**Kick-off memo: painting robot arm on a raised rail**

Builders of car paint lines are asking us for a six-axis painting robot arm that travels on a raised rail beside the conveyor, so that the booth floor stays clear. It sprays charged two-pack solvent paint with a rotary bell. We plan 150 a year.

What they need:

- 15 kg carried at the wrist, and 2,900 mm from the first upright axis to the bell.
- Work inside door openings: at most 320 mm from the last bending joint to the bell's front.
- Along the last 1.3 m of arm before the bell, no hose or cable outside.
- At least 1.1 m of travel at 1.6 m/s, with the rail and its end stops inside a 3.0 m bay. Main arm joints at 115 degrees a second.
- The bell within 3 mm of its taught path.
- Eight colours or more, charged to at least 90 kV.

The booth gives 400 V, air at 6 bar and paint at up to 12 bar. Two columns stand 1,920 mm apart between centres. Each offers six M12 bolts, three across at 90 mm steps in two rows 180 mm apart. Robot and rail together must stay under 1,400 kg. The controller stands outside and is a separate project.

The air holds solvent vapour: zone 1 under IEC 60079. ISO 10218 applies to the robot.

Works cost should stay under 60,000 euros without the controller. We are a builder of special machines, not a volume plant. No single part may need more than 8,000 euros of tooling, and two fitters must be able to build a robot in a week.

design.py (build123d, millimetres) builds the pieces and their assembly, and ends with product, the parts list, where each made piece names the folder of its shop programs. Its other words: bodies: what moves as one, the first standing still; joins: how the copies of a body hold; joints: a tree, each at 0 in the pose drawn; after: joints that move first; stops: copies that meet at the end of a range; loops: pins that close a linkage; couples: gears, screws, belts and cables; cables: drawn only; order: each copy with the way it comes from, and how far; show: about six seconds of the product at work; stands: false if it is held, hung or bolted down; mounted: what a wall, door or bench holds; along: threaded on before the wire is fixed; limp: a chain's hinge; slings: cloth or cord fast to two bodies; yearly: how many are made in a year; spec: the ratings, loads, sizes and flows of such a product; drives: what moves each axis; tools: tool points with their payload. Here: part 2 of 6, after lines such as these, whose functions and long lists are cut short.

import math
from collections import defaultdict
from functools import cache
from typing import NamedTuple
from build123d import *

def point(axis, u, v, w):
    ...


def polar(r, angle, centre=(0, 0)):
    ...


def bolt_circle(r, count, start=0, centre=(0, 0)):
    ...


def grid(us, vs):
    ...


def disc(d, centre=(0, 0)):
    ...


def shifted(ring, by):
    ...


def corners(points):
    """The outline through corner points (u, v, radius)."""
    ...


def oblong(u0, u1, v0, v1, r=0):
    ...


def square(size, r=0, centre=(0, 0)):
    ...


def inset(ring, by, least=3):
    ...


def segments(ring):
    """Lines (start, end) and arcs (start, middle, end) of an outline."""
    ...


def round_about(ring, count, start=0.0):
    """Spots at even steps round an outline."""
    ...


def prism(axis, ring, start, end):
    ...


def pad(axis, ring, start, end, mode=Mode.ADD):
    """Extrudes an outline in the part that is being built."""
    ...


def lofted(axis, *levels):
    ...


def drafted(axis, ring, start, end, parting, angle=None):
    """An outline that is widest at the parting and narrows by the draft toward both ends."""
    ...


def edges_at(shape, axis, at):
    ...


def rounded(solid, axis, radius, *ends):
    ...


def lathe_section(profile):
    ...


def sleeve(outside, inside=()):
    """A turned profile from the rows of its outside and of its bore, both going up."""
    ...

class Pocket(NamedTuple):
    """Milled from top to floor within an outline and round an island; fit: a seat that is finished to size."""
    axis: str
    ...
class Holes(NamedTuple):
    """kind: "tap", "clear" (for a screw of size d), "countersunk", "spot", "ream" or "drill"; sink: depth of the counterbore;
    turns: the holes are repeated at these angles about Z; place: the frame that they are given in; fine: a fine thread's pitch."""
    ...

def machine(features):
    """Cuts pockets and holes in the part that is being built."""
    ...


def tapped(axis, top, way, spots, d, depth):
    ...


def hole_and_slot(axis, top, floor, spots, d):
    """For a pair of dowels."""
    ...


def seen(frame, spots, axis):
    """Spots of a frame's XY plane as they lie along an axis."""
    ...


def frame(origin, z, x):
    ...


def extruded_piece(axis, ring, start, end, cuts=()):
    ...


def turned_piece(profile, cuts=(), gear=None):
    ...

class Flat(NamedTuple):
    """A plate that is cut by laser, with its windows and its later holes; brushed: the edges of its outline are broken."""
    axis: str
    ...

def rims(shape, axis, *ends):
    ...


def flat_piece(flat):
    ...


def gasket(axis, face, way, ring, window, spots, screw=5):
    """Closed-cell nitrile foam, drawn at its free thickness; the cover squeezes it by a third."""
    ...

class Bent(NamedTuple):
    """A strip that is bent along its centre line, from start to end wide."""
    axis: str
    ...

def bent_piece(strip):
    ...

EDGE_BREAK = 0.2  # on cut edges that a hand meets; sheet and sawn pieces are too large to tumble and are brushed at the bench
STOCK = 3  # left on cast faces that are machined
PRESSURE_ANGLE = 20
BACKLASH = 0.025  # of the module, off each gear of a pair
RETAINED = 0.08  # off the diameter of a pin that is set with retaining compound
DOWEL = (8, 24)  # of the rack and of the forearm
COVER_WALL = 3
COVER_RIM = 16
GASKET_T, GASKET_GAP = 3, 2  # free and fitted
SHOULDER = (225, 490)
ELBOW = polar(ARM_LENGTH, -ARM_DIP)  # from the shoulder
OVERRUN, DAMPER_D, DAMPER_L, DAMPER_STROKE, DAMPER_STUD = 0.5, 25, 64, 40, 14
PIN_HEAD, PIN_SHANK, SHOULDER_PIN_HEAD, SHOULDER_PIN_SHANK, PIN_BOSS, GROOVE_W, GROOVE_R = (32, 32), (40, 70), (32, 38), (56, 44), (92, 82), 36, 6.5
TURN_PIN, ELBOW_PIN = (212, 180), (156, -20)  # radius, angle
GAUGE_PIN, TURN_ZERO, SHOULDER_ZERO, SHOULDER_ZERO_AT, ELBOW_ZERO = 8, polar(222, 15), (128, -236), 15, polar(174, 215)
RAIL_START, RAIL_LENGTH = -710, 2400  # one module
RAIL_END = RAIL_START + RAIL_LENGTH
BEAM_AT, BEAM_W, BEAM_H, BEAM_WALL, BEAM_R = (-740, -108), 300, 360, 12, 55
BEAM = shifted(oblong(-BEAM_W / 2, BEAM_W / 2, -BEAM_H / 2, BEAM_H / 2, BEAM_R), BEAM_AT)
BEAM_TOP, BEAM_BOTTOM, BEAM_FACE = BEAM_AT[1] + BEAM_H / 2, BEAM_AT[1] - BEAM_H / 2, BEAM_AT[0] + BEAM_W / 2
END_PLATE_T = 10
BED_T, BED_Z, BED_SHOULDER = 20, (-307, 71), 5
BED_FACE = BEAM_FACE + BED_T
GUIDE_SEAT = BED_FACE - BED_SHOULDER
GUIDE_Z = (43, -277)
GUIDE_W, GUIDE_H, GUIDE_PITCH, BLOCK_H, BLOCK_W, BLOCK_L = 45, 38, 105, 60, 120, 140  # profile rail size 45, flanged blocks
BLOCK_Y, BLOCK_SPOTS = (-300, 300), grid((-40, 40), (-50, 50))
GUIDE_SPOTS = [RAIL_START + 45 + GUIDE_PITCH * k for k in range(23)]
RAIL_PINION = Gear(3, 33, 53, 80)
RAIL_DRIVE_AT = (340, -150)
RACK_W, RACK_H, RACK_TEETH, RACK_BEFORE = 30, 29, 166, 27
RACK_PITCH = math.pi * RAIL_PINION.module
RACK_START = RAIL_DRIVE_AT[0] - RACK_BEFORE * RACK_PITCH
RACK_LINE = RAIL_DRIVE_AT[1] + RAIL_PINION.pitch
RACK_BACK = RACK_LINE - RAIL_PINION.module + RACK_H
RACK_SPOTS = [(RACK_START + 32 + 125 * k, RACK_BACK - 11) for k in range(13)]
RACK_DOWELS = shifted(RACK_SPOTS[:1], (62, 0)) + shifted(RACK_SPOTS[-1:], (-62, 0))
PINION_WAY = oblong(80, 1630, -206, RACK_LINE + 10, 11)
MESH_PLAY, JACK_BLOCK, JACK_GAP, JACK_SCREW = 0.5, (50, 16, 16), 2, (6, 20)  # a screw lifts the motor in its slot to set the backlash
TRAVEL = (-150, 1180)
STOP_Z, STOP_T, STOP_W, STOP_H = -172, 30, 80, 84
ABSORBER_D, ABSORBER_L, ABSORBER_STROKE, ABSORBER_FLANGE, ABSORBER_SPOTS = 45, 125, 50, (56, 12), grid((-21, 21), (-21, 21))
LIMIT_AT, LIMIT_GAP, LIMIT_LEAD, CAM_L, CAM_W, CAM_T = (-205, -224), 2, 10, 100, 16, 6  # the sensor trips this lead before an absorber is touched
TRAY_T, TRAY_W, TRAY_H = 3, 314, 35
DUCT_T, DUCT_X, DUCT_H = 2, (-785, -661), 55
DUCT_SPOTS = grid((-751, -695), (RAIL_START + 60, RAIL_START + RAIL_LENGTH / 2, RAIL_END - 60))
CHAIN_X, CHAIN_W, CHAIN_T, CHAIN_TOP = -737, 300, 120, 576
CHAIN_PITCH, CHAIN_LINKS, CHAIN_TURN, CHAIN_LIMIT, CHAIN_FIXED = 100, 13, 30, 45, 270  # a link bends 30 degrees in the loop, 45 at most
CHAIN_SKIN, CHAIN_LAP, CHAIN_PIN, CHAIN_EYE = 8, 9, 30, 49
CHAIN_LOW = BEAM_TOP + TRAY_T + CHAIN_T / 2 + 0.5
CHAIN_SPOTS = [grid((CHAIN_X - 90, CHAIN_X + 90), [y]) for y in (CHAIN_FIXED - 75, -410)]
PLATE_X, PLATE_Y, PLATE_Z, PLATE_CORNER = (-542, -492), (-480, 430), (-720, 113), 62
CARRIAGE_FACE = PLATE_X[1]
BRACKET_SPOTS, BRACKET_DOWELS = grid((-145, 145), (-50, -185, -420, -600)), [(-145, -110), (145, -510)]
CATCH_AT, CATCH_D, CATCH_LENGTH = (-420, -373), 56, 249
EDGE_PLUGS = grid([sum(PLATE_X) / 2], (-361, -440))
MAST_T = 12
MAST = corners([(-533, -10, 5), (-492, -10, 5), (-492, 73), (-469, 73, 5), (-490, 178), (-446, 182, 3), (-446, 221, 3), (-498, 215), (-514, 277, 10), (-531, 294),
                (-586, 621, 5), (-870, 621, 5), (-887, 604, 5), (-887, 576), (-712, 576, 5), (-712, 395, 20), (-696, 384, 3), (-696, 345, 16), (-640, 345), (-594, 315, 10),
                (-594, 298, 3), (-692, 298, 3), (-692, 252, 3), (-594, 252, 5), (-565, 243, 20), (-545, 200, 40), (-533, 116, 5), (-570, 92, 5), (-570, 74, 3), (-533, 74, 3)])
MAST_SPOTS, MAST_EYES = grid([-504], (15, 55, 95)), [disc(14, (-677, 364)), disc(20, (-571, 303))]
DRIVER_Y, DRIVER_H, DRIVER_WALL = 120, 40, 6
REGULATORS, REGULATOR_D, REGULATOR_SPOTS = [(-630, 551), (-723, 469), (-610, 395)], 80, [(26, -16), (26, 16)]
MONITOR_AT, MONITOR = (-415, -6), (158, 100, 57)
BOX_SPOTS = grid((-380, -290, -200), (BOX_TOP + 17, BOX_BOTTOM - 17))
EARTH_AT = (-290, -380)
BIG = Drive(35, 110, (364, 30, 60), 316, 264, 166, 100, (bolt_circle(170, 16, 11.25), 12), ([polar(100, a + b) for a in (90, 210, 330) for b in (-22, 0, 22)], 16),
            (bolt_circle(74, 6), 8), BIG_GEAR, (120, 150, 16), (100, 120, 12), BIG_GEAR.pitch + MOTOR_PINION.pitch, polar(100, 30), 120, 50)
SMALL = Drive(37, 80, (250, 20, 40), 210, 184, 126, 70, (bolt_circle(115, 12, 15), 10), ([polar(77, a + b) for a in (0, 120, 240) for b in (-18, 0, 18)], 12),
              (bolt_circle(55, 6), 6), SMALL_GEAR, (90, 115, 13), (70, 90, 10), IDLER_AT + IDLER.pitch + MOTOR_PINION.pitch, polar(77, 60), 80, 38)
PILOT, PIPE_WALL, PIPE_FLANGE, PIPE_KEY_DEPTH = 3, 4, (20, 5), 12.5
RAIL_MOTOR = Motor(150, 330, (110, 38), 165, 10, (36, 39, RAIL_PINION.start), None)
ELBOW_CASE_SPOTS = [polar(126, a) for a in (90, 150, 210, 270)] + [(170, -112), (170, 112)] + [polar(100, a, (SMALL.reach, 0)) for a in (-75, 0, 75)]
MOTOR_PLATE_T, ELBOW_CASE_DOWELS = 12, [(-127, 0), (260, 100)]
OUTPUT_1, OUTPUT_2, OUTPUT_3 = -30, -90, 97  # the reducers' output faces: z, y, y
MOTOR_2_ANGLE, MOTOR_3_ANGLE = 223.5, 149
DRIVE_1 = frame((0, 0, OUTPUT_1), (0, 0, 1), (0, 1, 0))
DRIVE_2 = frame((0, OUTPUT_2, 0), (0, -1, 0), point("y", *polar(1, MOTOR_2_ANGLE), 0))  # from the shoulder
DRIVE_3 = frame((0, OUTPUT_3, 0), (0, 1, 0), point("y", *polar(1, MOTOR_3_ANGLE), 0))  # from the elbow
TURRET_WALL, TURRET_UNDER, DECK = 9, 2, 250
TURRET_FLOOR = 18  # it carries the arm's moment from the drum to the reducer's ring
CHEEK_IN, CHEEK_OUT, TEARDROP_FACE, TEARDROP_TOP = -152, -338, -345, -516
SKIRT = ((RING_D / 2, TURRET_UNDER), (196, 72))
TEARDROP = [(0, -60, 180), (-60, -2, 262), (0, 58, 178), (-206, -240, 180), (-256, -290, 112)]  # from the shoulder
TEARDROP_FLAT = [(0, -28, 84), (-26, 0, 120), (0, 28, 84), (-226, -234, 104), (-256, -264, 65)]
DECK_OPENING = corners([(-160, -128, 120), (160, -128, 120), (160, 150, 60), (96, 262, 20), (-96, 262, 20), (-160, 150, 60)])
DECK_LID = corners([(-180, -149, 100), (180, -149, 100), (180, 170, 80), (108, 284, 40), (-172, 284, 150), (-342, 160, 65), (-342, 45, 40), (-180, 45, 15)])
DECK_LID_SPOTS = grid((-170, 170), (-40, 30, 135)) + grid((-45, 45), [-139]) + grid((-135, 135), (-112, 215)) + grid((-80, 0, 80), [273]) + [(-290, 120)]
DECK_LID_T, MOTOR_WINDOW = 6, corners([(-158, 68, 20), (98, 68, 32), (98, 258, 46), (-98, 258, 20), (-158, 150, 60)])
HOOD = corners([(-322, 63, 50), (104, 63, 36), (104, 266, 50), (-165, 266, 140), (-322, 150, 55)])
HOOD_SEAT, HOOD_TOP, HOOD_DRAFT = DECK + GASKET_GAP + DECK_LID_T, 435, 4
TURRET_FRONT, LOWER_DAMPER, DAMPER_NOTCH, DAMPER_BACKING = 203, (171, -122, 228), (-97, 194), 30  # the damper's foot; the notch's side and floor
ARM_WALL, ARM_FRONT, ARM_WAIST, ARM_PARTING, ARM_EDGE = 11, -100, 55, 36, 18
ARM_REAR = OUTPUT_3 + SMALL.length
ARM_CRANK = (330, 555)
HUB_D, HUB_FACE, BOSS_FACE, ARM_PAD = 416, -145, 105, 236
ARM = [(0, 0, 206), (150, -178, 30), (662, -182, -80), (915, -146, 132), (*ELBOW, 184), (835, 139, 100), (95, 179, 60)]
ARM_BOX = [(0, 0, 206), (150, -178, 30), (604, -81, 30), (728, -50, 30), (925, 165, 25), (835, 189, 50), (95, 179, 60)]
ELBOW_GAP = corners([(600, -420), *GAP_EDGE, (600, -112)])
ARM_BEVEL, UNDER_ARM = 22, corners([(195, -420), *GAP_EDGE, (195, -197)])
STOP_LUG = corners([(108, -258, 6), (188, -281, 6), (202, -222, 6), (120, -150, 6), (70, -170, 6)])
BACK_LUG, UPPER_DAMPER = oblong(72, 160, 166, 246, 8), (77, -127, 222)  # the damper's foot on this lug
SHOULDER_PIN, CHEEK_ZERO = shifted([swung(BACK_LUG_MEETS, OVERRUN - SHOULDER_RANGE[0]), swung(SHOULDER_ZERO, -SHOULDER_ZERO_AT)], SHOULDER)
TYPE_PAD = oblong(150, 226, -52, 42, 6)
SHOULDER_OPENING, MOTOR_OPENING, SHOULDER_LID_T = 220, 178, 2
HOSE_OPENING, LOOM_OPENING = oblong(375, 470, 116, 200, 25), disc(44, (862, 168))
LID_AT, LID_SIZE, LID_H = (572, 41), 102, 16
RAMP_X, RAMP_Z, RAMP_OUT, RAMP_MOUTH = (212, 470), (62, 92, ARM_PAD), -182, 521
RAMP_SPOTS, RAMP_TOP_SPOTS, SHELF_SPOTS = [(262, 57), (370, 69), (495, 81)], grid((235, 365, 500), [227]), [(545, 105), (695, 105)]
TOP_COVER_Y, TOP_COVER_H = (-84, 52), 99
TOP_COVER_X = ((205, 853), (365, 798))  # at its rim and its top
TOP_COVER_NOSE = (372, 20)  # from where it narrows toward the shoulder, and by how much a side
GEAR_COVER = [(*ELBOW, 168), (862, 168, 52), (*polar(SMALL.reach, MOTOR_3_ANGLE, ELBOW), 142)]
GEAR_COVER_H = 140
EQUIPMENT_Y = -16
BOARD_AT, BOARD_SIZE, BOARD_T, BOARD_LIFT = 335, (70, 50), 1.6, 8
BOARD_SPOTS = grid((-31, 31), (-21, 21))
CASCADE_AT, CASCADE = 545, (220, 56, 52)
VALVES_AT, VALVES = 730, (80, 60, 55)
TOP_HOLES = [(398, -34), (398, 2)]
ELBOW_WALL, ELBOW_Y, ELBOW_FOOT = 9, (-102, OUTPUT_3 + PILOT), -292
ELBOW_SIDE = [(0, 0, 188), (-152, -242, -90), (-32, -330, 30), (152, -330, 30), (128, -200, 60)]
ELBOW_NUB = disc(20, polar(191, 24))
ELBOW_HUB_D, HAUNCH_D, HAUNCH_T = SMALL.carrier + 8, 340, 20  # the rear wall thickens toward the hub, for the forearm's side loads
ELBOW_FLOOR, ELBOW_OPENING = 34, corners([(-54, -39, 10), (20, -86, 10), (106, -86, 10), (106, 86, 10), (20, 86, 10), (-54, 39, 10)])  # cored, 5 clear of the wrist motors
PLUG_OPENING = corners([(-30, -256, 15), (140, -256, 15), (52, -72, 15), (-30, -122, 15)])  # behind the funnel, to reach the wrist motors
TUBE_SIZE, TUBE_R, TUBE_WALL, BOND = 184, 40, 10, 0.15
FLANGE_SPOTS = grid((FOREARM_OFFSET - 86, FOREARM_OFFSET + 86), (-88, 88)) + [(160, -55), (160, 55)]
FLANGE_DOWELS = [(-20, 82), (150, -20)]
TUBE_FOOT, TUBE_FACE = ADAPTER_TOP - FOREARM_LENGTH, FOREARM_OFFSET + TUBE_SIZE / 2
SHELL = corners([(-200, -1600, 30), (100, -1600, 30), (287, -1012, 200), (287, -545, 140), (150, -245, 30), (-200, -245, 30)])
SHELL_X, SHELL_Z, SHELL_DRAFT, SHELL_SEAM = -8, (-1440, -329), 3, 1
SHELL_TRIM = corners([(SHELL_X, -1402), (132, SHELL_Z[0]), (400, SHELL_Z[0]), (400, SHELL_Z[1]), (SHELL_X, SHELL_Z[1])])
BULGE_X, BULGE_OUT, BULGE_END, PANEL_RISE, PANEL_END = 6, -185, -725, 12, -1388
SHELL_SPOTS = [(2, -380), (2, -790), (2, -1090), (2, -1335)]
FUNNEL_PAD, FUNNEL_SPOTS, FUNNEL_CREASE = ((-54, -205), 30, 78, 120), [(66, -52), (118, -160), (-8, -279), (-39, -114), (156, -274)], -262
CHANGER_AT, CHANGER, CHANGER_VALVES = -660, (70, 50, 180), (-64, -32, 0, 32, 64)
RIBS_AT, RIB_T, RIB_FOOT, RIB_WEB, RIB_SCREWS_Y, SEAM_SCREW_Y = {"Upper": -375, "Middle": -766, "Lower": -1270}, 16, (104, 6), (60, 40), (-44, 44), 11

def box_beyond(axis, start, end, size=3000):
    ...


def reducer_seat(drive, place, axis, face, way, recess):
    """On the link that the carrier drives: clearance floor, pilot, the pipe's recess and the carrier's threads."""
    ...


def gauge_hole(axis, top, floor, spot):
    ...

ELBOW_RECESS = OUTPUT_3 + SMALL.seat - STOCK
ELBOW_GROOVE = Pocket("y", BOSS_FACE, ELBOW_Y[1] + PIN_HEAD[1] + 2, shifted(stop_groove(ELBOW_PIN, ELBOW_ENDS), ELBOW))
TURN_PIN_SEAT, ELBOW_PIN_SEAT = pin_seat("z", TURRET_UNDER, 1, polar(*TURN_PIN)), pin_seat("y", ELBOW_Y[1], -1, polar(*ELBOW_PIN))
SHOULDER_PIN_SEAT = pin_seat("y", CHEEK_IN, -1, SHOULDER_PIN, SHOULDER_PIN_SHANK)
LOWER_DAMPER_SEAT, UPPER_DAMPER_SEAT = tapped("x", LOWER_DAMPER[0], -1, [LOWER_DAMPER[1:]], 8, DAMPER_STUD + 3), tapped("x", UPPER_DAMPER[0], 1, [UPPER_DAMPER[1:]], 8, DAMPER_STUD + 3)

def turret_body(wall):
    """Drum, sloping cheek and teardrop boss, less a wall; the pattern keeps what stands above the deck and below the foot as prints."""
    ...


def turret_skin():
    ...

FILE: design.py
def turret_open():
    """What lies behind the cheek, above and before the deck, and under the foot."""
    seat = prism("y", disc(BIG.flange[0] + 6, SHOULDER), CHEEK_IN - 1, OUTPUT_2 - BIG.seat + STOCK)
    room = corners([(-600, DECK), (TURRET_FRONT, DECK), (TURRET_FRONT, SKIRT[1][1]), (700, SKIRT[1][1]), (700, 900), (-600, 900)])
    notch = prism("y", oblong(LOWER_DAMPER[0], TURRET_FRONT + 20, DAMPER_NOTCH[1], DECK + 20, 8), CHEEK_IN, DAMPER_NOTCH[0])
    return [prism("y", room, CHEEK_IN, 500) + notch - seat, box_beyond("z", TURRET_UNDER, -100)]


@cache
def turret_core():
    seat_1, seat_2 = OUTPUT_1 + BIG.seat, OUTPUT_2 - BIG.seat
    with BuildPart() as core:
        add(turret_body(TURRET_WALL))
        pad("x", oblong(CHEEK_IN - 12, 500, DECK - 14, 900), -600, 700, Mode.SUBTRACT)
        pad("z", oblong(TURRET_FRONT - 16, 700, CHEEK_IN - 12, 60), 0, DECK, Mode.SUBTRACT)
        pad("y", oblong(LOWER_DAMPER[0] - DAMPER_BACKING, 700, DAMPER_NOTCH[1] - 12, DECK + 20, 12), CHEEK_IN - 12, DAMPER_NOTCH[0] + 14, Mode.SUBTRACT)
        add(box_beyond("z", TURRET_UNDER + TURRET_FLOOR, -100), mode=Mode.SUBTRACT)
        pad("z", disc(BIG.flange[0] + 36), 0, seat_1 + 35, Mode.SUBTRACT)
        pad("y", disc(BIG.flange[0] + 8, SHOULDER), CHEEK_IN, seat_2 - 35, Mode.SUBTRACT)
        pad("z", disc(PIN_BOSS[0], polar(*TURN_PIN)), 0, TURRET_UNDER + PIN_BOSS[1], Mode.SUBTRACT)
        pad("y", [(*SHOULDER_PIN, PIN_BOSS[0] / 2 + 4), (*SHOULDER, 100)], CHEEK_IN, seat_2 - 35, Mode.SUBTRACT)
        pad("y", disc(PIN_BOSS[0], SHOULDER_PIN), CHEEK_IN, SHOULDER_PIN_SEAT.floor, Mode.SUBTRACT)
        pad("y", disc(40, CHEEK_ZERO), CHEEK_IN, CHEEK_IN - 22, Mode.SUBTRACT)
        pad("z", disc(BIG.case - 2 * STOCK), -10, seat_1 + 40)
        pad("z", disc(BIG.flange[0] + 6 - 2 * STOCK), -10, seat_1 - STOCK)
        pad("y", disc(BIG.case - 2 * STOCK, SHOULDER), seat_2 + 20, seat_2 - 40)
        pad("z", inset(TURN_PIN_SEAT.ring, STOCK), -10, TURRET_UNDER + PIN_BOSS[1] + 1)
        pad("y", inset(SHOULDER_PIN_SEAT.ring, STOCK), CHEEK_IN + 1, SHOULDER_PIN_SEAT.floor - 1)
        pad("z", DECK_OPENING, DECK - 20, DECK + 5)
        pad("y", inset(shifted(TEARDROP, SHOULDER), 30), TEARDROP_FACE + 40, TEARDROP_FACE - STOCK - 1)
    return core.part


@cache
def turret_casting():
    with BuildPart() as casting:
        add(turret_skin())
        add(turret_open(), mode=Mode.SUBTRACT)
        add(turret_core(), mode=Mode.SUBTRACT)
    return casting.part


TEARDROP_RIM = inset(TEARDROP, 2)
TEARDROP_SCREWS = round_about(inset(TEARDROP, 10), 16, 0.3)
HOOD_RIM, HOOD_SCREWS = inset(HOOD, -14), [(-290, 59), (-200, 56), (-100, 56), (0, 56), (107, 80), (111, 175), (70, 271), (-40, 273), (-150, 270), (-235, 223), (-321, 151)]
TURRET_CUTS = [
    Pocket("z", TURRET_UNDER, OUTPUT_1 + BIG.seat, disc(BIG.flange[0] + 6)),
    Pocket("z", OUTPUT_1 + BIG.seat, OUTPUT_1 + BIG.seat + 37, disc(BIG.case), fit=True),
    tapped("z", OUTPUT_1 + BIG.seat, 1, seen(DRIVE_1, BIG.case_bolts[0], "z"), 12, 24), TURN_PIN_SEAT,
    Pocket("y", OUTPUT_2 - BIG.seat + STOCK, OUTPUT_2 - BIG.seat, disc(BIG.flange[0] + 8, SHOULDER)),
    Pocket("y", OUTPUT_2 - BIG.seat, OUTPUT_2 - BIG.seat - 37, disc(BIG.case, SHOULDER), fit=True),
    tapped("y", OUTPUT_2 - BIG.seat, -1, shifted(seen(DRIVE_2, BIG.case_bolts[0], "y"), SHOULDER), 12, 24),
    Pocket("y", TEARDROP_FACE - STOCK, TEARDROP_FACE, inset(shifted(TEARDROP, SHOULDER), -12)),
    tapped("y", TEARDROP_FACE, 1, shifted(TEARDROP_SCREWS, SHOULDER), 5, 13),
    tapped("z", DECK, -1, DECK_LID_SPOTS, 5, 16),
    gauge_hole("z", TURRET_UNDER, 36, TURN_ZERO), gauge_hole("y", CHEEK_IN, CHEEK_IN - 10, CHEEK_ZERO),
    SHOULDER_PIN_SEAT._replace(top=SHOULDER_PIN_SEAT.floor, floor=CHEEK_IN + 0.5), LOWER_DAMPER_SEAT]


def make_turret():
    with BuildPart() as turret:
        add(turret_casting())
        machine(TURRET_CUTS)
    return turret.part


def crank(wall):
    """What the rear of the arm steps back by near the shoulder, to pass the motor hood."""
    start, end = ARM_CRANK
    return prism("z", inset(corners([(-400, ARM_WAIST), (start, ARM_WAIST, 150), (end, ARM_REAR, 60), (1300, ARM_REAR), (1300, 400), (-400, 400)]), -wall), -500, 500)


def arm_bevel(wall):
    """What the bevel along the lower edge of the front, and up the gap for the elbow, takes away."""
    edge = inset(UNDER_ARM, -0.4 * wall)
    return lofted("y", (inset(edge, -ARM_BEVEL - 1), ARM_FRONT + wall - 1), (edge, ARM_FRONT + wall + ARM_BEVEL))


@cache
def arm_skin():
    """The arm as the pattern has it: the gap for the elbow and the room behind the stop lug are cored."""
    with BuildPart() as skin:
        add(drafted("y", ARM, ARM_FRONT, ARM_REAR + 10, ARM_PARTING))
        add(crank(0), mode=Mode.SUBTRACT)
        rear = [e for f in skin.faces() if f.normal_at().Y > 0.5 for e in f.edges()]
        fillet([e for e in rear if sum(e.is_same(other) for other in rear) == 1], 12)
        fillet(edges_at(skin.part, "y", ARM_FRONT), ARM_EDGE)
    return skin.part


@cache
def arm_outside():
    with BuildPart() as outside:
        add(arm_skin())
        add(arm_bevel(0), mode=Mode.SUBTRACT)
        add(drafted("y", oblong(RAMP_X[0] - 18, RAMP_MOUTH + 6, ARM_PAD - 40, ARM_PAD + 4), ARM_FRONT, ARM_PARTING, ARM_PARTING))  # a flat seat for the ramp
        add(drafted("y", BACK_LUG, HUB_FACE + 4, ARM_PARTING, ARM_PARTING))
        add(drafted("y", disc(HUB_D - 12), HUB_FACE, ARM_FRONT + 25, ARM_FRONT + 25))
        add(drafted("y", TYPE_PAD, ARM_FRONT + 1, ARM_FRONT - 3, ARM_FRONT + 1, 15))
        add(drafted("y", STOP_LUG, HUB_FACE + 4, ARM_FRONT, ARM_FRONT))
        add(drafted("y", GEAR_COVER, ARM_REAR - 1, ARM_REAR + STOCK, ARM_REAR - 1, 10))
    return outside.part


def elbow_gap():
    with BuildPart() as gap:
        pad("y", ELBOW_GAP, ARM_FRONT - 20, BOSS_FACE)
        pad("y", disc(SMALL.flange[0] + 10 - 2 * STOCK, ELBOW), BOSS_FACE - 1, ELBOW_RECESS)
        pad("y", inset(ELBOW_GROOVE.ring, STOCK), BOSS_FACE - 1, ELBOW_GROOVE.floor - STOCK)
        pad("y", disc(SMALL.case - 2 * STOCK, ELBOW), BOSS_FACE, ARM_REAR + 10)
    return gap.part


@cache
def arm_core():
    with BuildPart() as core:
        add(drafted("y", inset(ARM_BOX, ARM_WALL + 3), ARM_FRONT + ARM_WALL, ARM_REAR - 18, ARM_PARTING))
        add(drafted("y", inset(ARM, ARM_WALL + 3), BOSS_FACE + ARM_WALL, ARM_REAR - 18, ARM_PARTING) & box_beyond("x", ARM_CRANK[1], 1300))
        add([crank(ARM_WALL), arm_bevel(ARM_WALL)], mode=Mode.SUBTRACT)
        pad("y", disc(2 * 186, ELBOW), ARM_FRONT, ARM_REAR, Mode.SUBTRACT)
        pad("y", disc(HUB_D), ARM_FRONT, OUTPUT_2 + 10, Mode.SUBTRACT)
        pad("y", disc(BIG.carrier), ARM_FRONT, OUTPUT_2 + BIG.boss, Mode.SUBTRACT)
        pad("y", disc(BIG.flange[0] + 4), HUB_FACE - 1, OUTPUT_2 - PILOT - STOCK)
        pad("y", disc(BIG.pipe - 2 * PIPE_WALL), OUTPUT_2 - 20, OUTPUT_2 + BIG.boss + 10)
        add(lofted("y", (disc(BIG.pipe - 10), OUTPUT_2 + BIG.boss - 18), (disc(BIG.pipe + 28), OUTPUT_2 + BIG.boss + 1)))  # eased for the loom
        pad("y", disc(SHOULDER_OPENING), 0, ARM_WAIST + 1)
        pad("y", disc(MOTOR_OPENING, polar(SMALL.reach, MOTOR_3_ANGLE, ELBOW)), BOSS_FACE, ARM_REAR + STOCK + 1)
        pad("y", LOOM_OPENING, BOSS_FACE, ARM_REAR + STOCK + 1)
        pad("y", HOSE_OPENING, ARM_FRONT - 1, 0)
        pad("y", square(LID_SIZE - 36, 15, LID_AT), ARM_FRONT - 1, 0)
    return core.part


@cache
def arm_casting():
    with BuildPart() as casting:
        add(arm_outside())
        add(elbow_gap(), mode=Mode.SUBTRACT)
        add(arm_core(), mode=Mode.SUBTRACT)
    return casting.part


def ear_spots(size):
    return [(side * (size[0] / 2 + 8), side * size[1] / 4) for side in (-1, 1)]


def equipment_spots(at, size):
    return shifted(ear_spots(size), (at, EQUIPMENT_Y))


SHOULDER_LID_SCREWS = bolt_circle(SHOULDER_OPENING / 2 + 14, 8)
LID_SCREWS = grid((-41, 41), (-41, 41))
GEAR_COVER_SCREWS = round_about(inset(GEAR_COVER, 8), 16, 0.2)
TOP_COVER_SCREWS = grid(range(230, 831, 120), (TOP_COVER_Y[0] + 7, TOP_COVER_Y[1] - 7))
ARM_FLANGE_SEAT = Pocket("y", BOSS_FACE, OUTPUT_3 + SMALL.seat, disc(SMALL.flange[0] + 10, ELBOW))
ARM_TOP_FACE = Pocket("y", ARM_FRONT, TOP_COVER_Y[1] + 6, oblong(TOP_COVER_X[0][0] - 38, TOP_COVER_X[0][1] + 50, ARM_PAD, ARM_PAD + 76, 32))
ARM_CUTS = [
    *reducer_seat(BIG, DRIVE_2, "y", OUTPUT_2, -1, OUTPUT_2 - HUB_FACE),
    ARM_FLANGE_SEAT, ELBOW_GROOVE,
    Pocket("y", HUB_FACE, UPPER_DAMPER[1] + 16, oblong(UPPER_DAMPER[0] - 24, UPPER_DAMPER[0], UPPER_DAMPER[2] - 25, UPPER_DAMPER[2] + 45, 11)), UPPER_DAMPER_SEAT,
    Pocket("y", ARM_REAR + STOCK, ARM_REAR, inset(GEAR_COVER, -6)),
    Pocket("y", ARM_REAR, OUTPUT_3 + SMALL.seat - 4, disc(SMALL.case, ELBOW), fit=True),
    tapped("y", OUTPUT_3 + SMALL.seat, 1, shifted(seen(DRIVE_3, SMALL.case_bolts[0], "y"), ELBOW), 10, 19),
    tapped("y", ARM_REAR, -1, shifted(seen(DRIVE_3, ELBOW_CASE_SPOTS, "y"), ELBOW), 6, 13),
    *hole_and_slot("y", ARM_REAR, ARM_REAR - 11, shifted(seen(DRIVE_3, ELBOW_CASE_DOWELS, "y"), ELBOW), 6),
    gauge_hole("y", HUB_FACE + 4, ARM_FRONT, SHOULDER_ZERO), gauge_hole("y", ARM_REAR, BOSS_FACE, *shifted([ELBOW_ZERO], ELBOW)),
    tapped("y", ARM_REAR, -1, GEAR_COVER_SCREWS, 5, 13),
    tapped("y", ARM_WAIST, -1, SHOULDER_LID_SCREWS, 5, 14),
    tapped("y", ARM_FRONT, 1, shifted(LID_SCREWS, LID_AT) + RAMP_SPOTS + RAMP_TOP_SPOTS + SHELF_SPOTS, 5, 13),
    ARM_TOP_FACE,
    tapped("z", ARM_PAD, -1, TOP_COVER_SCREWS + equipment_spots(CASCADE_AT, CASCADE) + equipment_spots(VALVES_AT, VALVES), 5, 18),
    tapped("z", ARM_PAD, -1, shifted(BOARD_SPOTS, (BOARD_AT, EQUIPMENT_Y)), 3, 8),
    Holes("z", ARM_PAD, ARM_PAD - 16, TOP_HOLES, 25, "drill")]


def make_main_arm():
    with BuildPart() as arm:
        add(arm_casting())
        machine(ARM_CUTS)
    return arm.part


def elbow_body(wall):
    front, rear = ELBOW_Y[0] + wall, ELBOW_Y[1] - wall
    return rounded(drafted("y", inset(ELBOW_SIDE, wall), front, rear, 0), "y", 3 if wall else 6, front, rear)


def elbow_skin():
    return elbow_body(0) + drafted("y", disc(SMALL.carrier + 30), ELBOW_Y[1] - 1, ELBOW_Y[1] + STOCK, ELBOW_Y[1] - 1, 10) + drafted("y", ELBOW_NUB, -25, 25, 0, 3)


@cache
def elbow_core():
    with BuildPart() as core:
        add(elbow_body(ELBOW_WALL))
        add(box_beyond("z", ELBOW_FOOT + ELBOW_FLOOR, -600), mode=Mode.SUBTRACT)
        pad("y", disc(ELBOW_HUB_D), OUTPUT_3 - SMALL.boss, OUTPUT_3, Mode.SUBTRACT)
        add(lofted("y", (disc(ELBOW_HUB_D), ELBOW_Y[1] - HAUNCH_T), (disc(HAUNCH_D), ELBOW_Y[1] - ELBOW_WALL)), mode=Mode.SUBTRACT)
        pad("y", [(*polar(*ELBOW_PIN), PIN_BOSS[0] / 2), (*polar(200, ELBOW_PIN[1]), PIN_BOSS[0] / 2 + 10)], ELBOW_Y[1] - PIN_BOSS[1], OUTPUT_3, Mode.SUBTRACT)
        pad("y", disc(30, ELBOW_ZERO), ELBOW_Y[1] - 22, OUTPUT_3, Mode.SUBTRACT)
        pad("z", ELBOW_OPENING, ELBOW_FOOT + ELBOW_FLOOR + 2, ELBOW_FOOT - 10)
        pad("y", PLUG_OPENING, 0, ELBOW_Y[0] - 1)
        pad("y", inset(ELBOW_PIN_SEAT.ring, STOCK), 0, ELBOW_Y[1] + 1)
        pad("y", disc(SMALL.pipe - 2 * PIPE_WALL), 0, ELBOW_Y[1] + STOCK + 1)
    return core.part


@cache
def elbow_casting():
    with BuildPart() as casting:
        add(elbow_skin())
        add(box_beyond("z", ELBOW_FOOT - STOCK, -600), mode=Mode.SUBTRACT)
        add(elbow_core(), mode=Mode.SUBTRACT)
    return casting.part


ELBOW_CUTS = [
    *reducer_seat(SMALL, DRIVE_3, "y", OUTPUT_3, 1, PILOT + STOCK),
    Pocket("z", ELBOW_FOOT - STOCK, ELBOW_FOOT, oblong(-85, 210, -125, 125, 15)),
    tapped("z", ELBOW_FOOT, 1, FLANGE_SPOTS, 10, 23), Holes("z", ELBOW_FOOT, ELBOW_FOOT + DOWEL[1] / 2 + 1, FLANGE_DOWELS, DOWEL[0], "ream"),
    ELBOW_PIN_SEAT, gauge_hole("y", ELBOW_Y[1], ELBOW_Y[1] - 10, ELBOW_ZERO),
    tapped("y", ELBOW_Y[0], 1, FUNNEL_SPOTS, 5, 13)]


def make_elbow_housing():
    with BuildPart() as elbow:
        add(elbow_casting())
        machine(ELBOW_CUTS)
    return elbow.part


# Thermoformed covers: each is the skin over a form, with a flat rim for its screws.
def teardrop_form(wall):
    top = TEARDROP_TOP + wall
    foot, flat = inset(TEARDROP, COVER_RIM + 2 + 1.15 * wall), inset(TEARDROP_FLAT, 0.7 * wall)
    return rounded(lofted("y", (foot, TEARDROP_FACE), (flat, top)), "y", 24 - wall, top)


def softened(form, base, wall):
    """The form with its creases rounded, and grown by what the wall leaves of the sheet."""
    form, sides = form.solid(), defaultdict(list)
    for face in form.faces():
        for edge in face.edges():
            sides[edge].append(face.normal_at(edge @ 0.5))
    form = form.fillet(8, [edge for edge, ways in sides.items() if (edge @ 0.5).Z > base + 0.1 and ways[0].get_angle(ways[-1]) > 3])
    return form if wall == COVER_WALL else offset(form, COVER_WALL - wall) & box_beyond("z", base, base + 500)


def hood_form(wall):
    top, brow = HOOD_TOP - COVER_WALL, corners([(-352, 100), (200, 100), (200, HOOD_TOP + 12), (-290, HOOD_TOP + 12, 135)])
    return softened(rounded(drafted("z", inset(HOOD, COVER_WALL), HOOD_SEAT, top, HOOD_SEAT, HOOD_DRAFT), "z", 29, top) & prism("y", inset(brow, COVER_WALL), 0, 400), HOOD_SEAT, wall)


def gear_cover_form(wall):
    top = ARM_REAR + GEAR_COVER_H - wall
    return rounded(drafted("y", inset(GEAR_COVER, COVER_RIM - 2 + wall), ARM_REAR, top, ARM_REAR, 3), "y", 26 - wall, top)

def top_cover_form(wall):
    (x0, x1), (x2, x3) = TOP_COVER_X
    y0, y1, top = TOP_COVER_Y[0] + COVER_RIM - 2, TOP_COVER_Y[1] - COVER_RIM + 2, ARM_PAD + TOP_COVER_H
    side = corners([(x0 - 8, ARM_PAD - 40), (x1, ARM_PAD - 40), (x3, top, 12), (x2, top, 30), (x0 + 40, ARM_PAD + 40, 40)])
    end = corners([(y0 - 2, ARM_PAD - 30), (y1 + 2, ARM_PAD - 30), (y1 - 4, top - 38, 25), (y1 - 30, top + 2), (y0 + 30, top + 2), (y0 + 4, top - 38, 25)])
    plan = corners([(x0 - 20, y0 + TOP_COVER_NOSE[1]), (TOP_COVER_NOSE[0], y0 - 4), (x1 + 20, y0 - 4), (x1 + 20, y1 + 4), (TOP_COVER_NOSE[0], y1 + 4), (x0 - 20, y1 - TOP_COVER_NOSE[1])])
    return softened(prism("y", inset(side, COVER_WALL), -200, 200) & prism("x", inset(end, COVER_WALL), 0, 1000) & drafted("z", inset(plan, COVER_WALL), ARM_PAD, top + 10, ARM_PAD, 3), ARM_PAD, wall)


class Cover(NamedTuple):
    form: object
    axis: str
    face: float
    way: int
    rim: list
    spots: list

    @property
    def holes(self):
        return Holes(self.axis, self.face + self.way * COVER_WALL, self.face, self.spots, 5)

    @property
    def gasket(self):
        return gasket(self.axis, self.face, self.way, self.rim, inset(self.rim, COVER_RIM + 1), self.spots)


TEARDROP_COVER = Cover(teardrop_form, "y", TEARDROP_FACE, -1, TEARDROP_RIM, TEARDROP_SCREWS)
MOTOR_HOOD = Cover(hood_form, "z", HOOD_SEAT, 1, HOOD_RIM, HOOD_SCREWS)
GEAR_COVER_SHELL = Cover(gear_cover_form, "y", ARM_REAR, 1, GEAR_COVER, GEAR_COVER_SCREWS)
TOP_COVER = Cover(top_cover_form, "z", ARM_PAD, 1, oblong(*TOP_COVER_X[0], *TOP_COVER_Y, 14), TOP_COVER_SCREWS)


def formed_cover(cover):
    inside, outside = cover.form(COVER_WALL), cover.form(0)
    with BuildPart() as shell:
        add(outside)
        pad(cover.axis, cover.rim, cover.face, cover.face + cover.way * COVER_WALL)
        add(inside, mode=Mode.SUBTRACT)
        machine([cover.holes])
    return shell.part


DECK_PLATE = Flat("z", DECK_LID, DECK + GASKET_GAP, HOOD_SEAT, [MOTOR_WINDOW],
                  [Holes("z", HOOD_SEAT, DECK, DECK_LID_SPOTS, 5, "countersunk"), tapped("z", HOOD_SEAT, -1, HOOD_SCREWS, 5, DECK_LID_T + 3)], brushed=True)
DECK_GASKET = gasket("z", DECK, 1, DECK_LID, DECK_OPENING, DECK_LID_SPOTS + [(x, y) for x, y in HOOD_SCREWS if x < -160 or y > 262])


def make_deck_lid():
    return flat_piece(DECK_PLATE)


def make_deck_gasket():
    return flat_piece(DECK_GASKET)


def make_teardrop_gasket():
    return flat_piece(TEARDROP_COVER.gasket)


def make_hood_gasket():
    return flat_piece(MOTOR_HOOD.gasket)


def make_gear_cover_gasket():
    return flat_piece(GEAR_COVER_SHELL.gasket)


def make_top_cover_gasket():
    return flat_piece(TOP_COVER.gasket)


def make_teardrop_cover():
    return formed_cover(TEARDROP_COVER)


def make_motor_hood():
    return formed_cover(MOTOR_HOOD)


def make_gear_cover():
    return formed_cover(GEAR_COVER_SHELL)


def make_top_cover():
    return formed_cover(TOP_COVER)


def shell_form(wall, side):
    """Half of the forearm's cover; the front half swells toward the funnel, to take the hoses."""
    face = side * (TUBE_SIZE / 2 + COVER_WALL - wall)
    if side > 0:
        return rounded(drafted("y", inset(SHELL, wall), 0, face, 0, SHELL_DRAFT), "y", 16 - wall, face)
    top, start = SHELL_Z[1], face - wall
    slope = corners([(BULGE_OUT, -200), (BULGE_OUT, top - 5, 30), (start - PANEL_RISE, BULGE_END, 200), (start - PANEL_RISE, PANEL_END, 30), (start - 1, SHELL_Z[0] - 4, 10), (start - 1, -1700), (20, -1700), (20, -200)])
    with BuildPart() as form:
        add(drafted("y", inset(SHELL, wall), 0, BULGE_OUT - 10, 0, SHELL_DRAFT))
        pad("x", inset(slope, wall), -300, 400, Mode.INTERSECT)
        fillet([e for f in form.faces() if f.normal_at().Y < -0.9 for e in f.edges() if e.center().X > 150 and abs((e % 0.5).Z) > 0.5], 16 - wall)
        flat = form.part & box_beyond("y", face, 1, 4000)
        flank = Plane((BULGE_X + 6, face - wall, 0), z_dir=(1, 0.09, 0)).offset(wall)
        split(bisect_by=flank, keep=Keep.TOP)
        fillet([e for e in form.edges() if e.center().Y < face + 1 and all(abs(flank.to_local_coords(e @ t).Z) < 1e-3 for t in (0, 1)) and abs((e % 0.5).Z) > 0.5], 8 - wall)
        add(flat)
    return form.part


def shell_holes(side):
    return Holes("y", side * (TUBE_SIZE / 2 + COVER_WALL), side * TUBE_SIZE / 2, SHELL_SPOTS, 5)


def seam_hole(side, z):
    """Beside the seam and square to the wall, for the screw that holds the shell on a rib."""
    a, b = next(part for part in segments(SHELL) if len(part) == 2 and part[0][1] < z < part[1][1])
    up = point("y", b[0] - a[0], b[1] - a[1], 0).normalized()
    out, slope = Vector(up.Z, 0, -up.X), math.tan(math.radians(SHELL_DRAFT))
    spot = Vector(a[0] + ((z - a[1]) * up.X - SEAM_SCREW_Y * slope) / up.Z, side * SEAM_SCREW_Y, z)
    return Holes("z", 0, -COVER_WALL, [(0, 0)], 5, place=frame(spot + up * (12 * out.Z), out + Vector(0, side * slope, 0), up))


def rib_screws(z):
    return Holes("x", TUBE_FACE + RIB_FOOT[1], TUBE_FACE, grid(RIB_SCREWS_Y, [z]), 5)


def rib_threads(z):
    return [seam_hole(side, z)._replace(top=-COVER_WALL, floor=-COVER_WALL - 11, kind="tap") for side in (-1, 1)]


def shell_rib(z):
    """It stands on the beam and carries both shells at their seam."""
    foot, (root, top), tip = TUBE_FACE + RIB_FOOT[1], RIB_WEB, seam_hole(1, z).place.position.X + 5
    with BuildPart() as rib:
        pad("z", corners([(TUBE_FACE, -RIB_FOOT[0] / 2), (foot, -RIB_FOOT[0] / 2), (foot, -root / 2, 6), (tip, -top / 2), (tip, top / 2), (foot, root / 2, 6),
                          (foot, RIB_FOOT[0] / 2), (TUBE_FACE, RIB_FOOT[0] / 2)]), z - RIB_T / 2, z + RIB_T / 2)
        add(drafted("y", inset(SHELL, COVER_WALL), -TUBE_SIZE / 2, TUBE_SIZE / 2, 0, SHELL_DRAFT), mode=Mode.INTERSECT)
        pad("z", [(TUBE_FACE + CHANGER[1] / 2, 0, 15), (tip - 36, 0, 10)], z - RIB_T, z + RIB_T, Mode.SUBTRACT)  # the changer's outlet passes the middle one
        machine([rib_screws(z), *(hole._replace(d=hole.drill, floor=hole.floor - 2, kind="drill") for hole in rib_threads(z))])  # sintered at their core size
    return rib.part


def forearm_shell(side):
    with BuildPart() as shell:
        add(shell_form(0, side))
        add(shell_form(COVER_WALL, side), mode=Mode.SUBTRACT)
        pad("y", SHELL_TRIM, side * SHELL_SEAM / 2, side * 300, Mode.INTERSECT)
        machine([shell_holes(side), *(seam_hole(side, z) for z in RIBS_AT.values())])
    return shell.part


def make_front_shell():
    return forearm_shell(-1)


def make_rear_shell():
    return forearm_shell(1)


# ================================================================ Rail and carriage
COLUMN_SPOTS = grid([y for k in (150, 240, 330) for y in (RAIL_START + k, RAIL_END - k)], (BEAM_AT[1] - 90, BEAM_AT[1] + 90))  # for the booth's columns
BEAM_EARTH = tapped("x", BEAM_FACE - BEAM_W, 1, [(RAIL_START + 450, BEAM_AT[1])], 8, BEAM_WALL + 3)
BEAM_CUTS = [tapped("z", BEAM_BOTTOM, 1, DUCT_SPOTS, 6, BEAM_WALL + 2), tapped("z", BEAM_TOP, -1, CHAIN_SPOTS[0], 8, BEAM_WALL + 3),
             tapped("x", BEAM_FACE - BEAM_W, 1, COLUMN_SPOTS, 12, BEAM_WALL + 4), BEAM_EARTH]


def make_rail_beam():
    with BuildPart() as beam:
        pad("y", BEAM, RAIL_START, RAIL_END)
        pad("y", inset(BEAM, BEAM_WALL), RAIL_START, RAIL_END, Mode.SUBTRACT)
        chamfer(rims(beam.part, "y", RAIL_START, RAIL_END), EDGE_BREAK)
        machine(BEAM_CUTS)
    return beam.part


END_PLATE = Flat("y", inset(BEAM, 4), 0, END_PLATE_T, [disc(10, (BEAM_AT[0] + x, BEAM_BOTTOM + 50)) for x in (85, 115)], brushed=True)


def make_end_plate():
    return flat_piece(END_PLATE)


STOP_Y = (PLATE_Y[0] + TRAVEL[0] - ABSORBER_STROKE - STOP_T / 2, PLATE_Y[1] + TRAVEL[1] + ABSORBER_STROKE + STOP_T / 2)
CAM_Y, CAM_SPOTS = (LIMIT_AT[0] + TRAVEL[0] + LIMIT_LEAD - CAM_L / 2, LIMIT_AT[0] + TRAVEL[1] - LIMIT_LEAD + CAM_L / 2), grid((-30, 30), [0])
# the upper rail lies on the lower wall of its groove, the rack against the upper wall of its own
BED_CUTS = [*(Pocket("x", BED_FACE, GUIDE_SEAT, oblong(RAIL_START - 20, RAIL_END + 20, z - GUIDE_W / 2 - free, z + GUIDE_W / 2 + 0.2, 11)) for z, free in zip(GUIDE_Z, (0, 0.2))),
            Pocket("x", BED_FACE, GUIDE_SEAT, oblong(RAIL_START - 20, RAIL_END + 20, RACK_BACK - RACK_H - 1, RACK_BACK, 11)),
            Pocket("x", BED_FACE, GUIDE_SEAT, PINION_WAY),
            tapped("x", GUIDE_SEAT, -1, grid(GUIDE_SPOTS, GUIDE_Z), 12, BED_T - BED_SHOULDER + 4), tapped("x", GUIDE_SEAT, -1, RACK_SPOTS, 8, BED_T - BED_SHOULDER + 3),
            tapped("x", BED_FACE, -1, [s for y in CAM_Y for s in shifted(CAM_SPOTS, (y, LIMIT_AT[1]))], 5, BED_T - 2)]
BED_PIN_HOLES = Holes("x", GUIDE_SEAT, GUIDE_SEAT - DOWEL[1] / 2, RACK_DOWELS, DOWEL[0], "ream")  # drilled and reamed through the rack once it is screwed down


def make_guide_bed():
    with BuildPart() as bed:
        pad("x", oblong(RAIL_START, RAIL_END, *BED_Z), BEAM_FACE, BED_FACE)
        machine([*BED_CUTS, BED_PIN_HOLES])
        chamfer(rims(bed.part, "y", RAIL_START, RAIL_END), EDGE_BREAK)
    return bed.part


def guide_section(play):
    w, n, h = GUIDE_W / 2 + play, GUIDE_W * 0.37 + play, GUIDE_H
    side = [(-play, -w), (0.45 * h, -w), (0.58 * h, -n), (0.68 * h, -n), (0.8 * h, -w), (h - 2 + play, -w), (h + play, 2 - w)]
    return corners(side + [(x, -z) for x, z in side[::-1]])


GUIDE_HOLES = Holes("x", GUIDE_H, 0, grid(GUIDE_SPOTS, [0]), 12, sink=17)
BLOCK_HOLES = tapped("x", BLOCK_H, -1, BLOCK_SPOTS, 12, 16)


def make_profile_rail():
    return extruded_piece("y", guide_section(0), RAIL_START, RAIL_END, [GUIDE_HOLES])


def make_guide_block():
    with BuildPart() as block:
        pad("x", oblong(-49, 49, -BLOCK_W / 2, BLOCK_W / 2), BLOCK_H - 22, BLOCK_H)
        pad("x", oblong(-49, 49, -43, 43), 9.5, BLOCK_H)
        pad("x", oblong(-BLOCK_L / 2, BLOCK_L / 2, -41, 41, 4), 9.5, BLOCK_H - 3)  # end caps with their wipers
        pad("y", guide_section(0.1), -BLOCK_L, BLOCK_L, Mode.SUBTRACT)
        machine([BLOCK_HOLES])
    return block.part


RACK_HOLES = Holes("x", GUIDE_SEAT + RACK_W, GUIDE_SEAT, RACK_SPOTS, 8, sink=9)
RACK_PIN_HOLES = Holes("x", GUIDE_SEAT + RACK_W, GUIDE_SEAT, RACK_DOWELS, DOWEL[0], "ream")


def make_rack():
    m, slope = RAIL_PINION.module, math.tan(math.radians(PRESSURE_ANGLE))
    half, tip, root = RACK_PITCH / 4 - BACKLASH * m / 2, RACK_LINE - m, RACK_LINE + 1.25 * m
    teeth = [(RACK_START + k * RACK_PITCH + side * (half + (z - RACK_LINE) * slope), z) for k in range(RACK_TEETH) for side, z in ((-1, root), (-1, tip), (1, tip), (1, root))]
    return extruded_piece("x", corners(teeth + [(teeth[-1][0], RACK_BACK), (teeth[0][0], RACK_BACK)]), GUIDE_SEAT, GUIDE_SEAT + RACK_W, [RACK_HOLES, RACK_PIN_HOLES])


STOP_BUFFER_X = sum(PLATE_X) / 2 - BED_FACE
STOP_CUTS = [Pocket("y", STOP_T / 2, -STOP_T / 2 - 0.5, disc(ABSORBER_D + 0.2, (STOP_BUFFER_X, 0))), tapped("y", STOP_T / 2, -1, shifted(ABSORBER_SPOTS, (STOP_BUFFER_X, 0)), 8, 21)]
ABSORBER_HOLES = Holes("z", -ABSORBER_FLANGE[1], 0, ABSORBER_SPOTS, 8)
LIMIT_CAM = Flat("x", oblong(-CAM_L / 2, CAM_L / 2, -CAM_W / 2, CAM_W / 2, 3), 0, CAM_T, cuts=[Holes("x", CAM_T, 0, CAM_SPOTS, 5, "countersunk")])
SENSOR_THREAD, SENSOR_STUD, SENSOR_H = (12, 1), CARRIAGE_FACE - BED_FACE - CAM_T - LIMIT_GAP, 20


def make_stop_block():
    return extruded_piece("x", oblong(-STOP_T / 2, STOP_T / 2, -STOP_W / 2, STOP_W / 2), 0, STOP_H, STOP_CUTS)


def make_shock_absorber():
    """Its flange lies on the back of the stop block, at z = 0; at the end of the stroke the button is flush with the block."""
    tip = STOP_T + ABSORBER_STROKE
    with BuildPart() as absorber:
        revolve(lathe_section(sleeve([(ABSORBER_D, -ABSORBER_L, STOP_T - 12), (14, STOP_T - 12, tip - 10), (35, tip - 10, tip)])), Axis.Z)
        pad("z", square(ABSORBER_FLANGE[0], 4), -ABSORBER_FLANGE[1], 0)
        machine([ABSORBER_HOLES])
    return absorber.part


def make_limit_cam():
    """The edge of the first one is the rail's zero, too."""
    return flat_piece(LIMIT_CAM)


def make_limit_sensor():
    with BuildPart() as sensor:
        revolve(lathe_section(sleeve([(SENSOR_THREAD[0], -SENSOR_STUD, SENSOR_H)])), Axis.Z)
        pad("z", corners(bolt_circle(17 / math.sqrt(3), 6)), 0, 7)
    return sensor.part


def stop_pin_profile(shank, head):
    r = (shank[0] - RETAINED) / 2
    return [(0, -shank[1]), (r, -shank[1], 1), (r, 0), (head[0] / 2, 0, -1.5), (head[0] / 2, head[1], 1), (0, head[1])]


STOP_PIN, SHOULDER_STOP_PIN = stop_pin_profile(PIN_SHANK, PIN_HEAD), stop_pin_profile(SHOULDER_PIN_SHANK, SHOULDER_PIN_HEAD)
DAMPER = [(DAMPER_D, 0, DAMPER_L - DAMPER_STROKE - 6), (DAMPER_D - 4, DAMPER_L - DAMPER_STROKE - 6, DAMPER_L - 6), (DAMPER_D - 1, DAMPER_L - 6, DAMPER_L)]  # foot, crush tube, nose


def make_stop_pin():
    return turned_piece(STOP_PIN)


def make_shoulder_stop_pin():
    return turned_piece(SHOULDER_STOP_PIN)


def make_crash_damper():
    return turned_piece(sleeve(DAMPER))


def make_shoulder_damper():
    return turned_piece(sleeve([(8, -DAMPER_STUD, 0), *DAMPER]))


def channel(u0, u1, base, lip, t):
    """The centre line of a channel from its outside sizes."""
    mid, r = base + math.copysign(t / 2, lip - base), 2 * t
    return [(u0 + t / 2, lip), (u0 + t / 2, mid, r), (u1 - t / 2, mid, r), (u1 - t / 2, lip)]


CHAIN_TRAY = Bent("y", channel(CHAIN_X - TRAY_W / 2 - 3, CHAIN_X + TRAY_W / 2 + 3, BEAM_TOP, BEAM_TOP + TRAY_H, TRAY_T), TRAY_T, RAIL_START + 10, RAIL_END - 10,
                  [Holes("z", BEAM_TOP + TRAY_T, BEAM_TOP, CHAIN_SPOTS[0], 8)])
DUCT_SCREWS = Holes("z", BEAM_BOTTOM - DUCT_T, BEAM_BOTTOM, DUCT_SPOTS, 6)
SENSOR_DUCT = Bent("y", channel(*DUCT_X, BEAM_BOTTOM, BEAM_BOTTOM - DUCT_H, DUCT_T), DUCT_T, RAIL_START + 10, RAIL_END - 10,
                   [DUCT_SCREWS._replace(d=7, kind="drill")])  # ISO 273 coarse, as the holes lie far apart


def make_chain_tray():
    return bent_piece(CHAIN_TRAY)


def make_sensor_duct():
    return bent_piece(SENSOR_DUCT)


def chain_headings(travel):
    """Each link's angle from the tray; the loop rolls half as far as the carriage."""
    whole, part = divmod(1 + travel / 2 / CHAIN_PITCH, 1)
    flat = whole + 0.5 + math.degrees(math.asin((2 * part - 1) * math.sin(math.radians(CHAIN_TURN / 2)))) / CHAIN_TURN
    return [round(min(max(CHAIN_TURN * (k + 1 - flat), 0), 180), 4) for k in range(CHAIN_LINKS)]


def chain_pins(travel):
    pins = [(CHAIN_FIXED, CHAIN_LOW)]
    for heading in chain_headings(travel):
        pins.append(polar(CHAIN_PITCH, heading, pins[-1]))
    return pins


CHAIN_FOOT, CHAIN_END, CHAIN_FLOAT = BEAM_TOP + TRAY_T, chain_pins(0)[-1], 14
CHAIN_HOLES = [Holes("z", CHAIN_FOOT + 12, CHAIN_FOOT, CHAIN_SPOTS[0], 8), Holes("z", CHAIN_TOP - 12, CHAIN_TOP, CHAIN_SPOTS[1], 6)]
OUTER_LAP, INNER_LAP, PIN_END = (CHAIN_W / 2 - CHAIN_LAP, CHAIN_W / 2), (CHAIN_W / 2 - 2 * CHAIN_LAP, CHAIN_W / 2 - CHAIN_LAP - 0.1), (CHAIN_W / 2 - 2 * CHAIN_LAP, CHAIN_W / 2 - 1)


def both_cheeks(ring, span, mode=Mode.ADD, middle=0):
    for side in (-1, 1):
        pad("x", ring, middle + side * span[0], middle + side * span[1], mode)


def make_chain_link():
    """From its eyes at the origin to its pins along +y; it bends toward +z."""
    half, pins, relief = CHAIN_T / 2, (CHAIN_PITCH, 0), 1 + CHAIN_T / 2 * math.tan(math.radians(CHAIN_LIMIT / 2))
    with BuildPart() as link:
        pad("x", corners([(1, -half), (CHAIN_PITCH - 1, -half), (CHAIN_PITCH - 1, 0), (CHAIN_PITCH - relief, half), (relief, half), (1, 0)]), -CHAIN_W / 2, CHAIN_W / 2)
        pad("x", oblong(0, CHAIN_PITCH, CHAIN_SKIN - half, half - CHAIN_SKIN), -INNER_LAP[0], INNER_LAP[0], Mode.SUBTRACT)
        both_cheeks(disc(2 * CHAIN_EYE + 0.6), (INNER_LAP[0], OUTER_LAP[0]), Mode.SUBTRACT)
        both_cheeks(disc(2 * CHAIN_EYE + 0.6, pins), (INNER_LAP[1], OUTER_LAP[1]), Mode.SUBTRACT)
        both_cheeks(disc(2 * CHAIN_EYE), OUTER_LAP)
        both_cheeks(disc(2 * CHAIN_EYE, pins), INNER_LAP)
        both_cheeks(disc(CHAIN_PIN + 0.2), OUTER_LAP, Mode.SUBTRACT)
        both_cheeks(disc(CHAIN_PIN, pins), PIN_END)
    return link.part


def make_fixed_chain_end():
    pin, back = (CHAIN_FIXED, CHAIN_LOW), CHAIN_FIXED - 100
    with BuildPart() as end:
        pad("x", oblong(back, CHAIN_FIXED - 50, CHAIN_FOOT, CHAIN_FOOT + 12), CHAIN_X - INNER_LAP[1], CHAIN_X + INNER_LAP[1])
        both_cheeks([(back + 10, CHAIN_FOOT + 10, 10), (CHAIN_FIXED - 60, CHAIN_FOOT + 10, 10), (*pin, CHAIN_EYE - 2), (back + 10, CHAIN_LOW + 20, 10)], INNER_LAP, middle=CHAIN_X)
        both_cheeks(disc(CHAIN_PIN, pin), PIN_END, middle=CHAIN_X)
        machine(CHAIN_HOLES[:1])
    return end.part


def make_floating_chain_end():
    """Its slots let the upper run rise and fall as the links pass round the loop."""
    (y, z), back = CHAIN_END, CHAIN_END[0] - 110
    with BuildPart() as end:
        pad("x", oblong(back, y - 55, CHAIN_TOP - 12, CHAIN_TOP), CHAIN_X - CHAIN_W / 2, CHAIN_X + CHAIN_W / 2)
        both_cheeks([(back + 10, z - 20, 10), (y, z + CHAIN_FLOAT / 2, 38), (y - 65, CHAIN_TOP - 10, 10), (back + 10, CHAIN_TOP - 10, 10)], OUTER_LAP, middle=CHAIN_X)
        both_cheeks([(y, z, CHAIN_PIN / 2 + 1), (y, z + CHAIN_FLOAT, CHAIN_PIN / 2 + 1)], OUTER_LAP, Mode.SUBTRACT, CHAIN_X)
        machine(CHAIN_HOLES[1:])
    return end.part


BLOCK_FACE = GUIDE_SEAT + BLOCK_H
BLOCK_SCREWS = Holes("x", CARRIAGE_FACE, BLOCK_FACE, [s for at in grid(BLOCK_Y, GUIDE_Z) for s in shifted(BLOCK_SPOTS, at)], 12, sink=12.5)
BRACKET_BOLTS = Holes("x", PLATE_X[0], CARRIAGE_FACE, BRACKET_SPOTS, 16, sink=17)
CATCH_BOLT = Holes("x", CARRIAGE_FACE, PLATE_X[0], [CATCH_AT], 16, sink=17)
MONITOR_PLACE = frame((CARRIAGE_FACE, *MONITOR_AT), (1, 0, 0), (0, 0, 1))
SPINE_FOOT = grid([sum(PLATE_X) / 2], (-16, 16))
SENSOR_SEAT = Holes("x", CARRIAGE_FACE, CARRIAGE_FACE - 26, [LIMIT_AT], SENSOR_THREAD[0], "tap", fine=SENSOR_THREAD[1])
EDGE_THREADS = tapped("y", PLATE_Y[0], 1, EDGE_PLUGS, 10, 20)  # for lifting eyes
MOTOR_SLOT = [(RAIL_DRIVE_AT[0], RAIL_DRIVE_AT[1] + side * MESH_PLAY, RAIL_MOTOR.spigot[0] / 2) for side in (-1, 1)]
JACK_PLACE = frame((CARRIAGE_FACE, RAIL_DRIVE_AT[0], RAIL_DRIVE_AT[1] - RAIL_MOTOR.flange / 2 - JACK_GAP - JACK_BLOCK[1] / 2), (1, 0, 0), (0, 1, 0))
JACK_BOLTS, JACK_THREAD = Holes("z", JACK_BLOCK[2], 0, grid((-16, 16), [0]), 6), tapped("y", -JACK_BLOCK[1] / 2, 1, [(0, JACK_BLOCK[2] / 2)], JACK_SCREW[0], JACK_BLOCK[1] + 2)
PLATE_POCKETS = [Pocket("x", PLATE_X[0], PLATE_X[0] + 30, ring) for ring in (oblong(-380, -200, -650, -420, 30), oblong(200, 400, -650, -380, 30))]
CARRIAGE_CUTS = [  # the plate hangs on the upper blocks by the wall of their groove
    *(Pocket("x", PLATE_X[0], BLOCK_FACE, oblong(PLATE_Y[0] - 30, PLATE_Y[1] + 30, z - BLOCK_W / 2 - 1, z + BLOCK_W / 2 + free, 12)) for z, free in zip(GUIDE_Z, (0, 1))),
    *(Pocket("x", PLATE_X[0], CARRIAGE_FACE + 0.5, corners([(*at, 11) for at in bolt_circle(PLATE_CORNER + 20, 4, 0, (y + side * 10, PLATE_Z[0] - 10))])) for y, side in zip(PLATE_Y, (-1, 1))),
    SENSOR_SEAT, EDGE_THREADS, *PLATE_POCKETS,
    BRACKET_BOLTS, Pocket("x", CARRIAGE_FACE, PLATE_X[0] - 0.5, MOTOR_SLOT, fit=True), BLOCK_SCREWS, CATCH_BOLT,
    *hole_and_slot("x", CARRIAGE_FACE, CARRIAGE_FACE - 21, BRACKET_DOWELS, 12),
    tapped("x", CARRIAGE_FACE, -1, shifted(RAIL_MOTOR.spots, RAIL_DRIVE_AT), 10, 21), tapped("x", CARRIAGE_FACE, -1, seen(JACK_PLACE, JACK_BOLTS.spots, "x"), 6, 16),
    tapped("x", CARRIAGE_FACE, -1, BOX_SPOTS + [EARTH_AT], 6, 14), tapped("x", CARRIAGE_FACE, -1, seen(MONITOR_PLACE, ear_spots(MONITOR), "x"), 5, 12),
    tapped("y", PLATE_Y[0], 1, MAST_SPOTS, 8, 20), tapped("z", PLATE_Z[0], 1, SPINE_FOOT, 6, 13)]


def make_carriage_plate():
    return extruded_piece("x", oblong(*PLATE_Y, *PLATE_Z), *PLATE_X, CARRIAGE_CUTS)


JACK_OUTLINE = oblong(-JACK_BLOCK[0] / 2, JACK_BLOCK[0] / 2, -JACK_BLOCK[1] / 2, JACK_BLOCK[1] / 2)


def make_jack_block():
    return extruded_piece("z", JACK_OUTLINE, 0, JACK_BLOCK[2], [JACK_BOLTS, JACK_THREAD])


CATCH_BAR = [(0, 0), (19, 0), (CATCH_D / 2, 20), (CATCH_D / 2, CATCH_LENGTH, 2), (0, CATCH_LENGTH)]
CATCH_CUTS = [tapped("z", 0, 1, [(0, 0)], 16, 31)]


def make_catch_bar():
    return turned_piece(CATCH_BAR, CATCH_CUTS)


MAST_FACE = PLATE_Y[0] - MAST_T
MAST_SCREWS = Holes("y", MAST_FACE, PLATE_Y[0], MAST_SPOTS, 8)
REGULATOR_SCREWS = Holes("y", PLATE_Y[0], MAST_FACE, [s for at in REGULATORS for s in shifted(REGULATOR_SPOTS, at)], 6)
CHAIN_MAST = Flat("y", MAST, MAST_FACE, PLATE_Y[0], MAST_EYES, [MAST_SCREWS, REGULATOR_SCREWS], brushed=True)
DRIVER_X = (CHAIN_X - CHAIN_W / 2 + 16, CHAIN_X + CHAIN_W / 2 - 6)
DRIVER = oblong(PLATE_Y[0], PLATE_Y[0] + DRIVER_Y, CHAIN_TOP, CHAIN_TOP + DRIVER_H, 2 * DRIVER_WALL)
DRIVER_AT = (PLATE_Y[0] + DRIVER_Y / 2, CHAIN_TOP + DRIVER_H / 2)
DRIVER_CUTS = [tapped("z", CHAIN_TOP, 1, CHAIN_SPOTS[1], 6, 12)]


def make_chain_mast():
    return flat_piece(CHAIN_MAST)
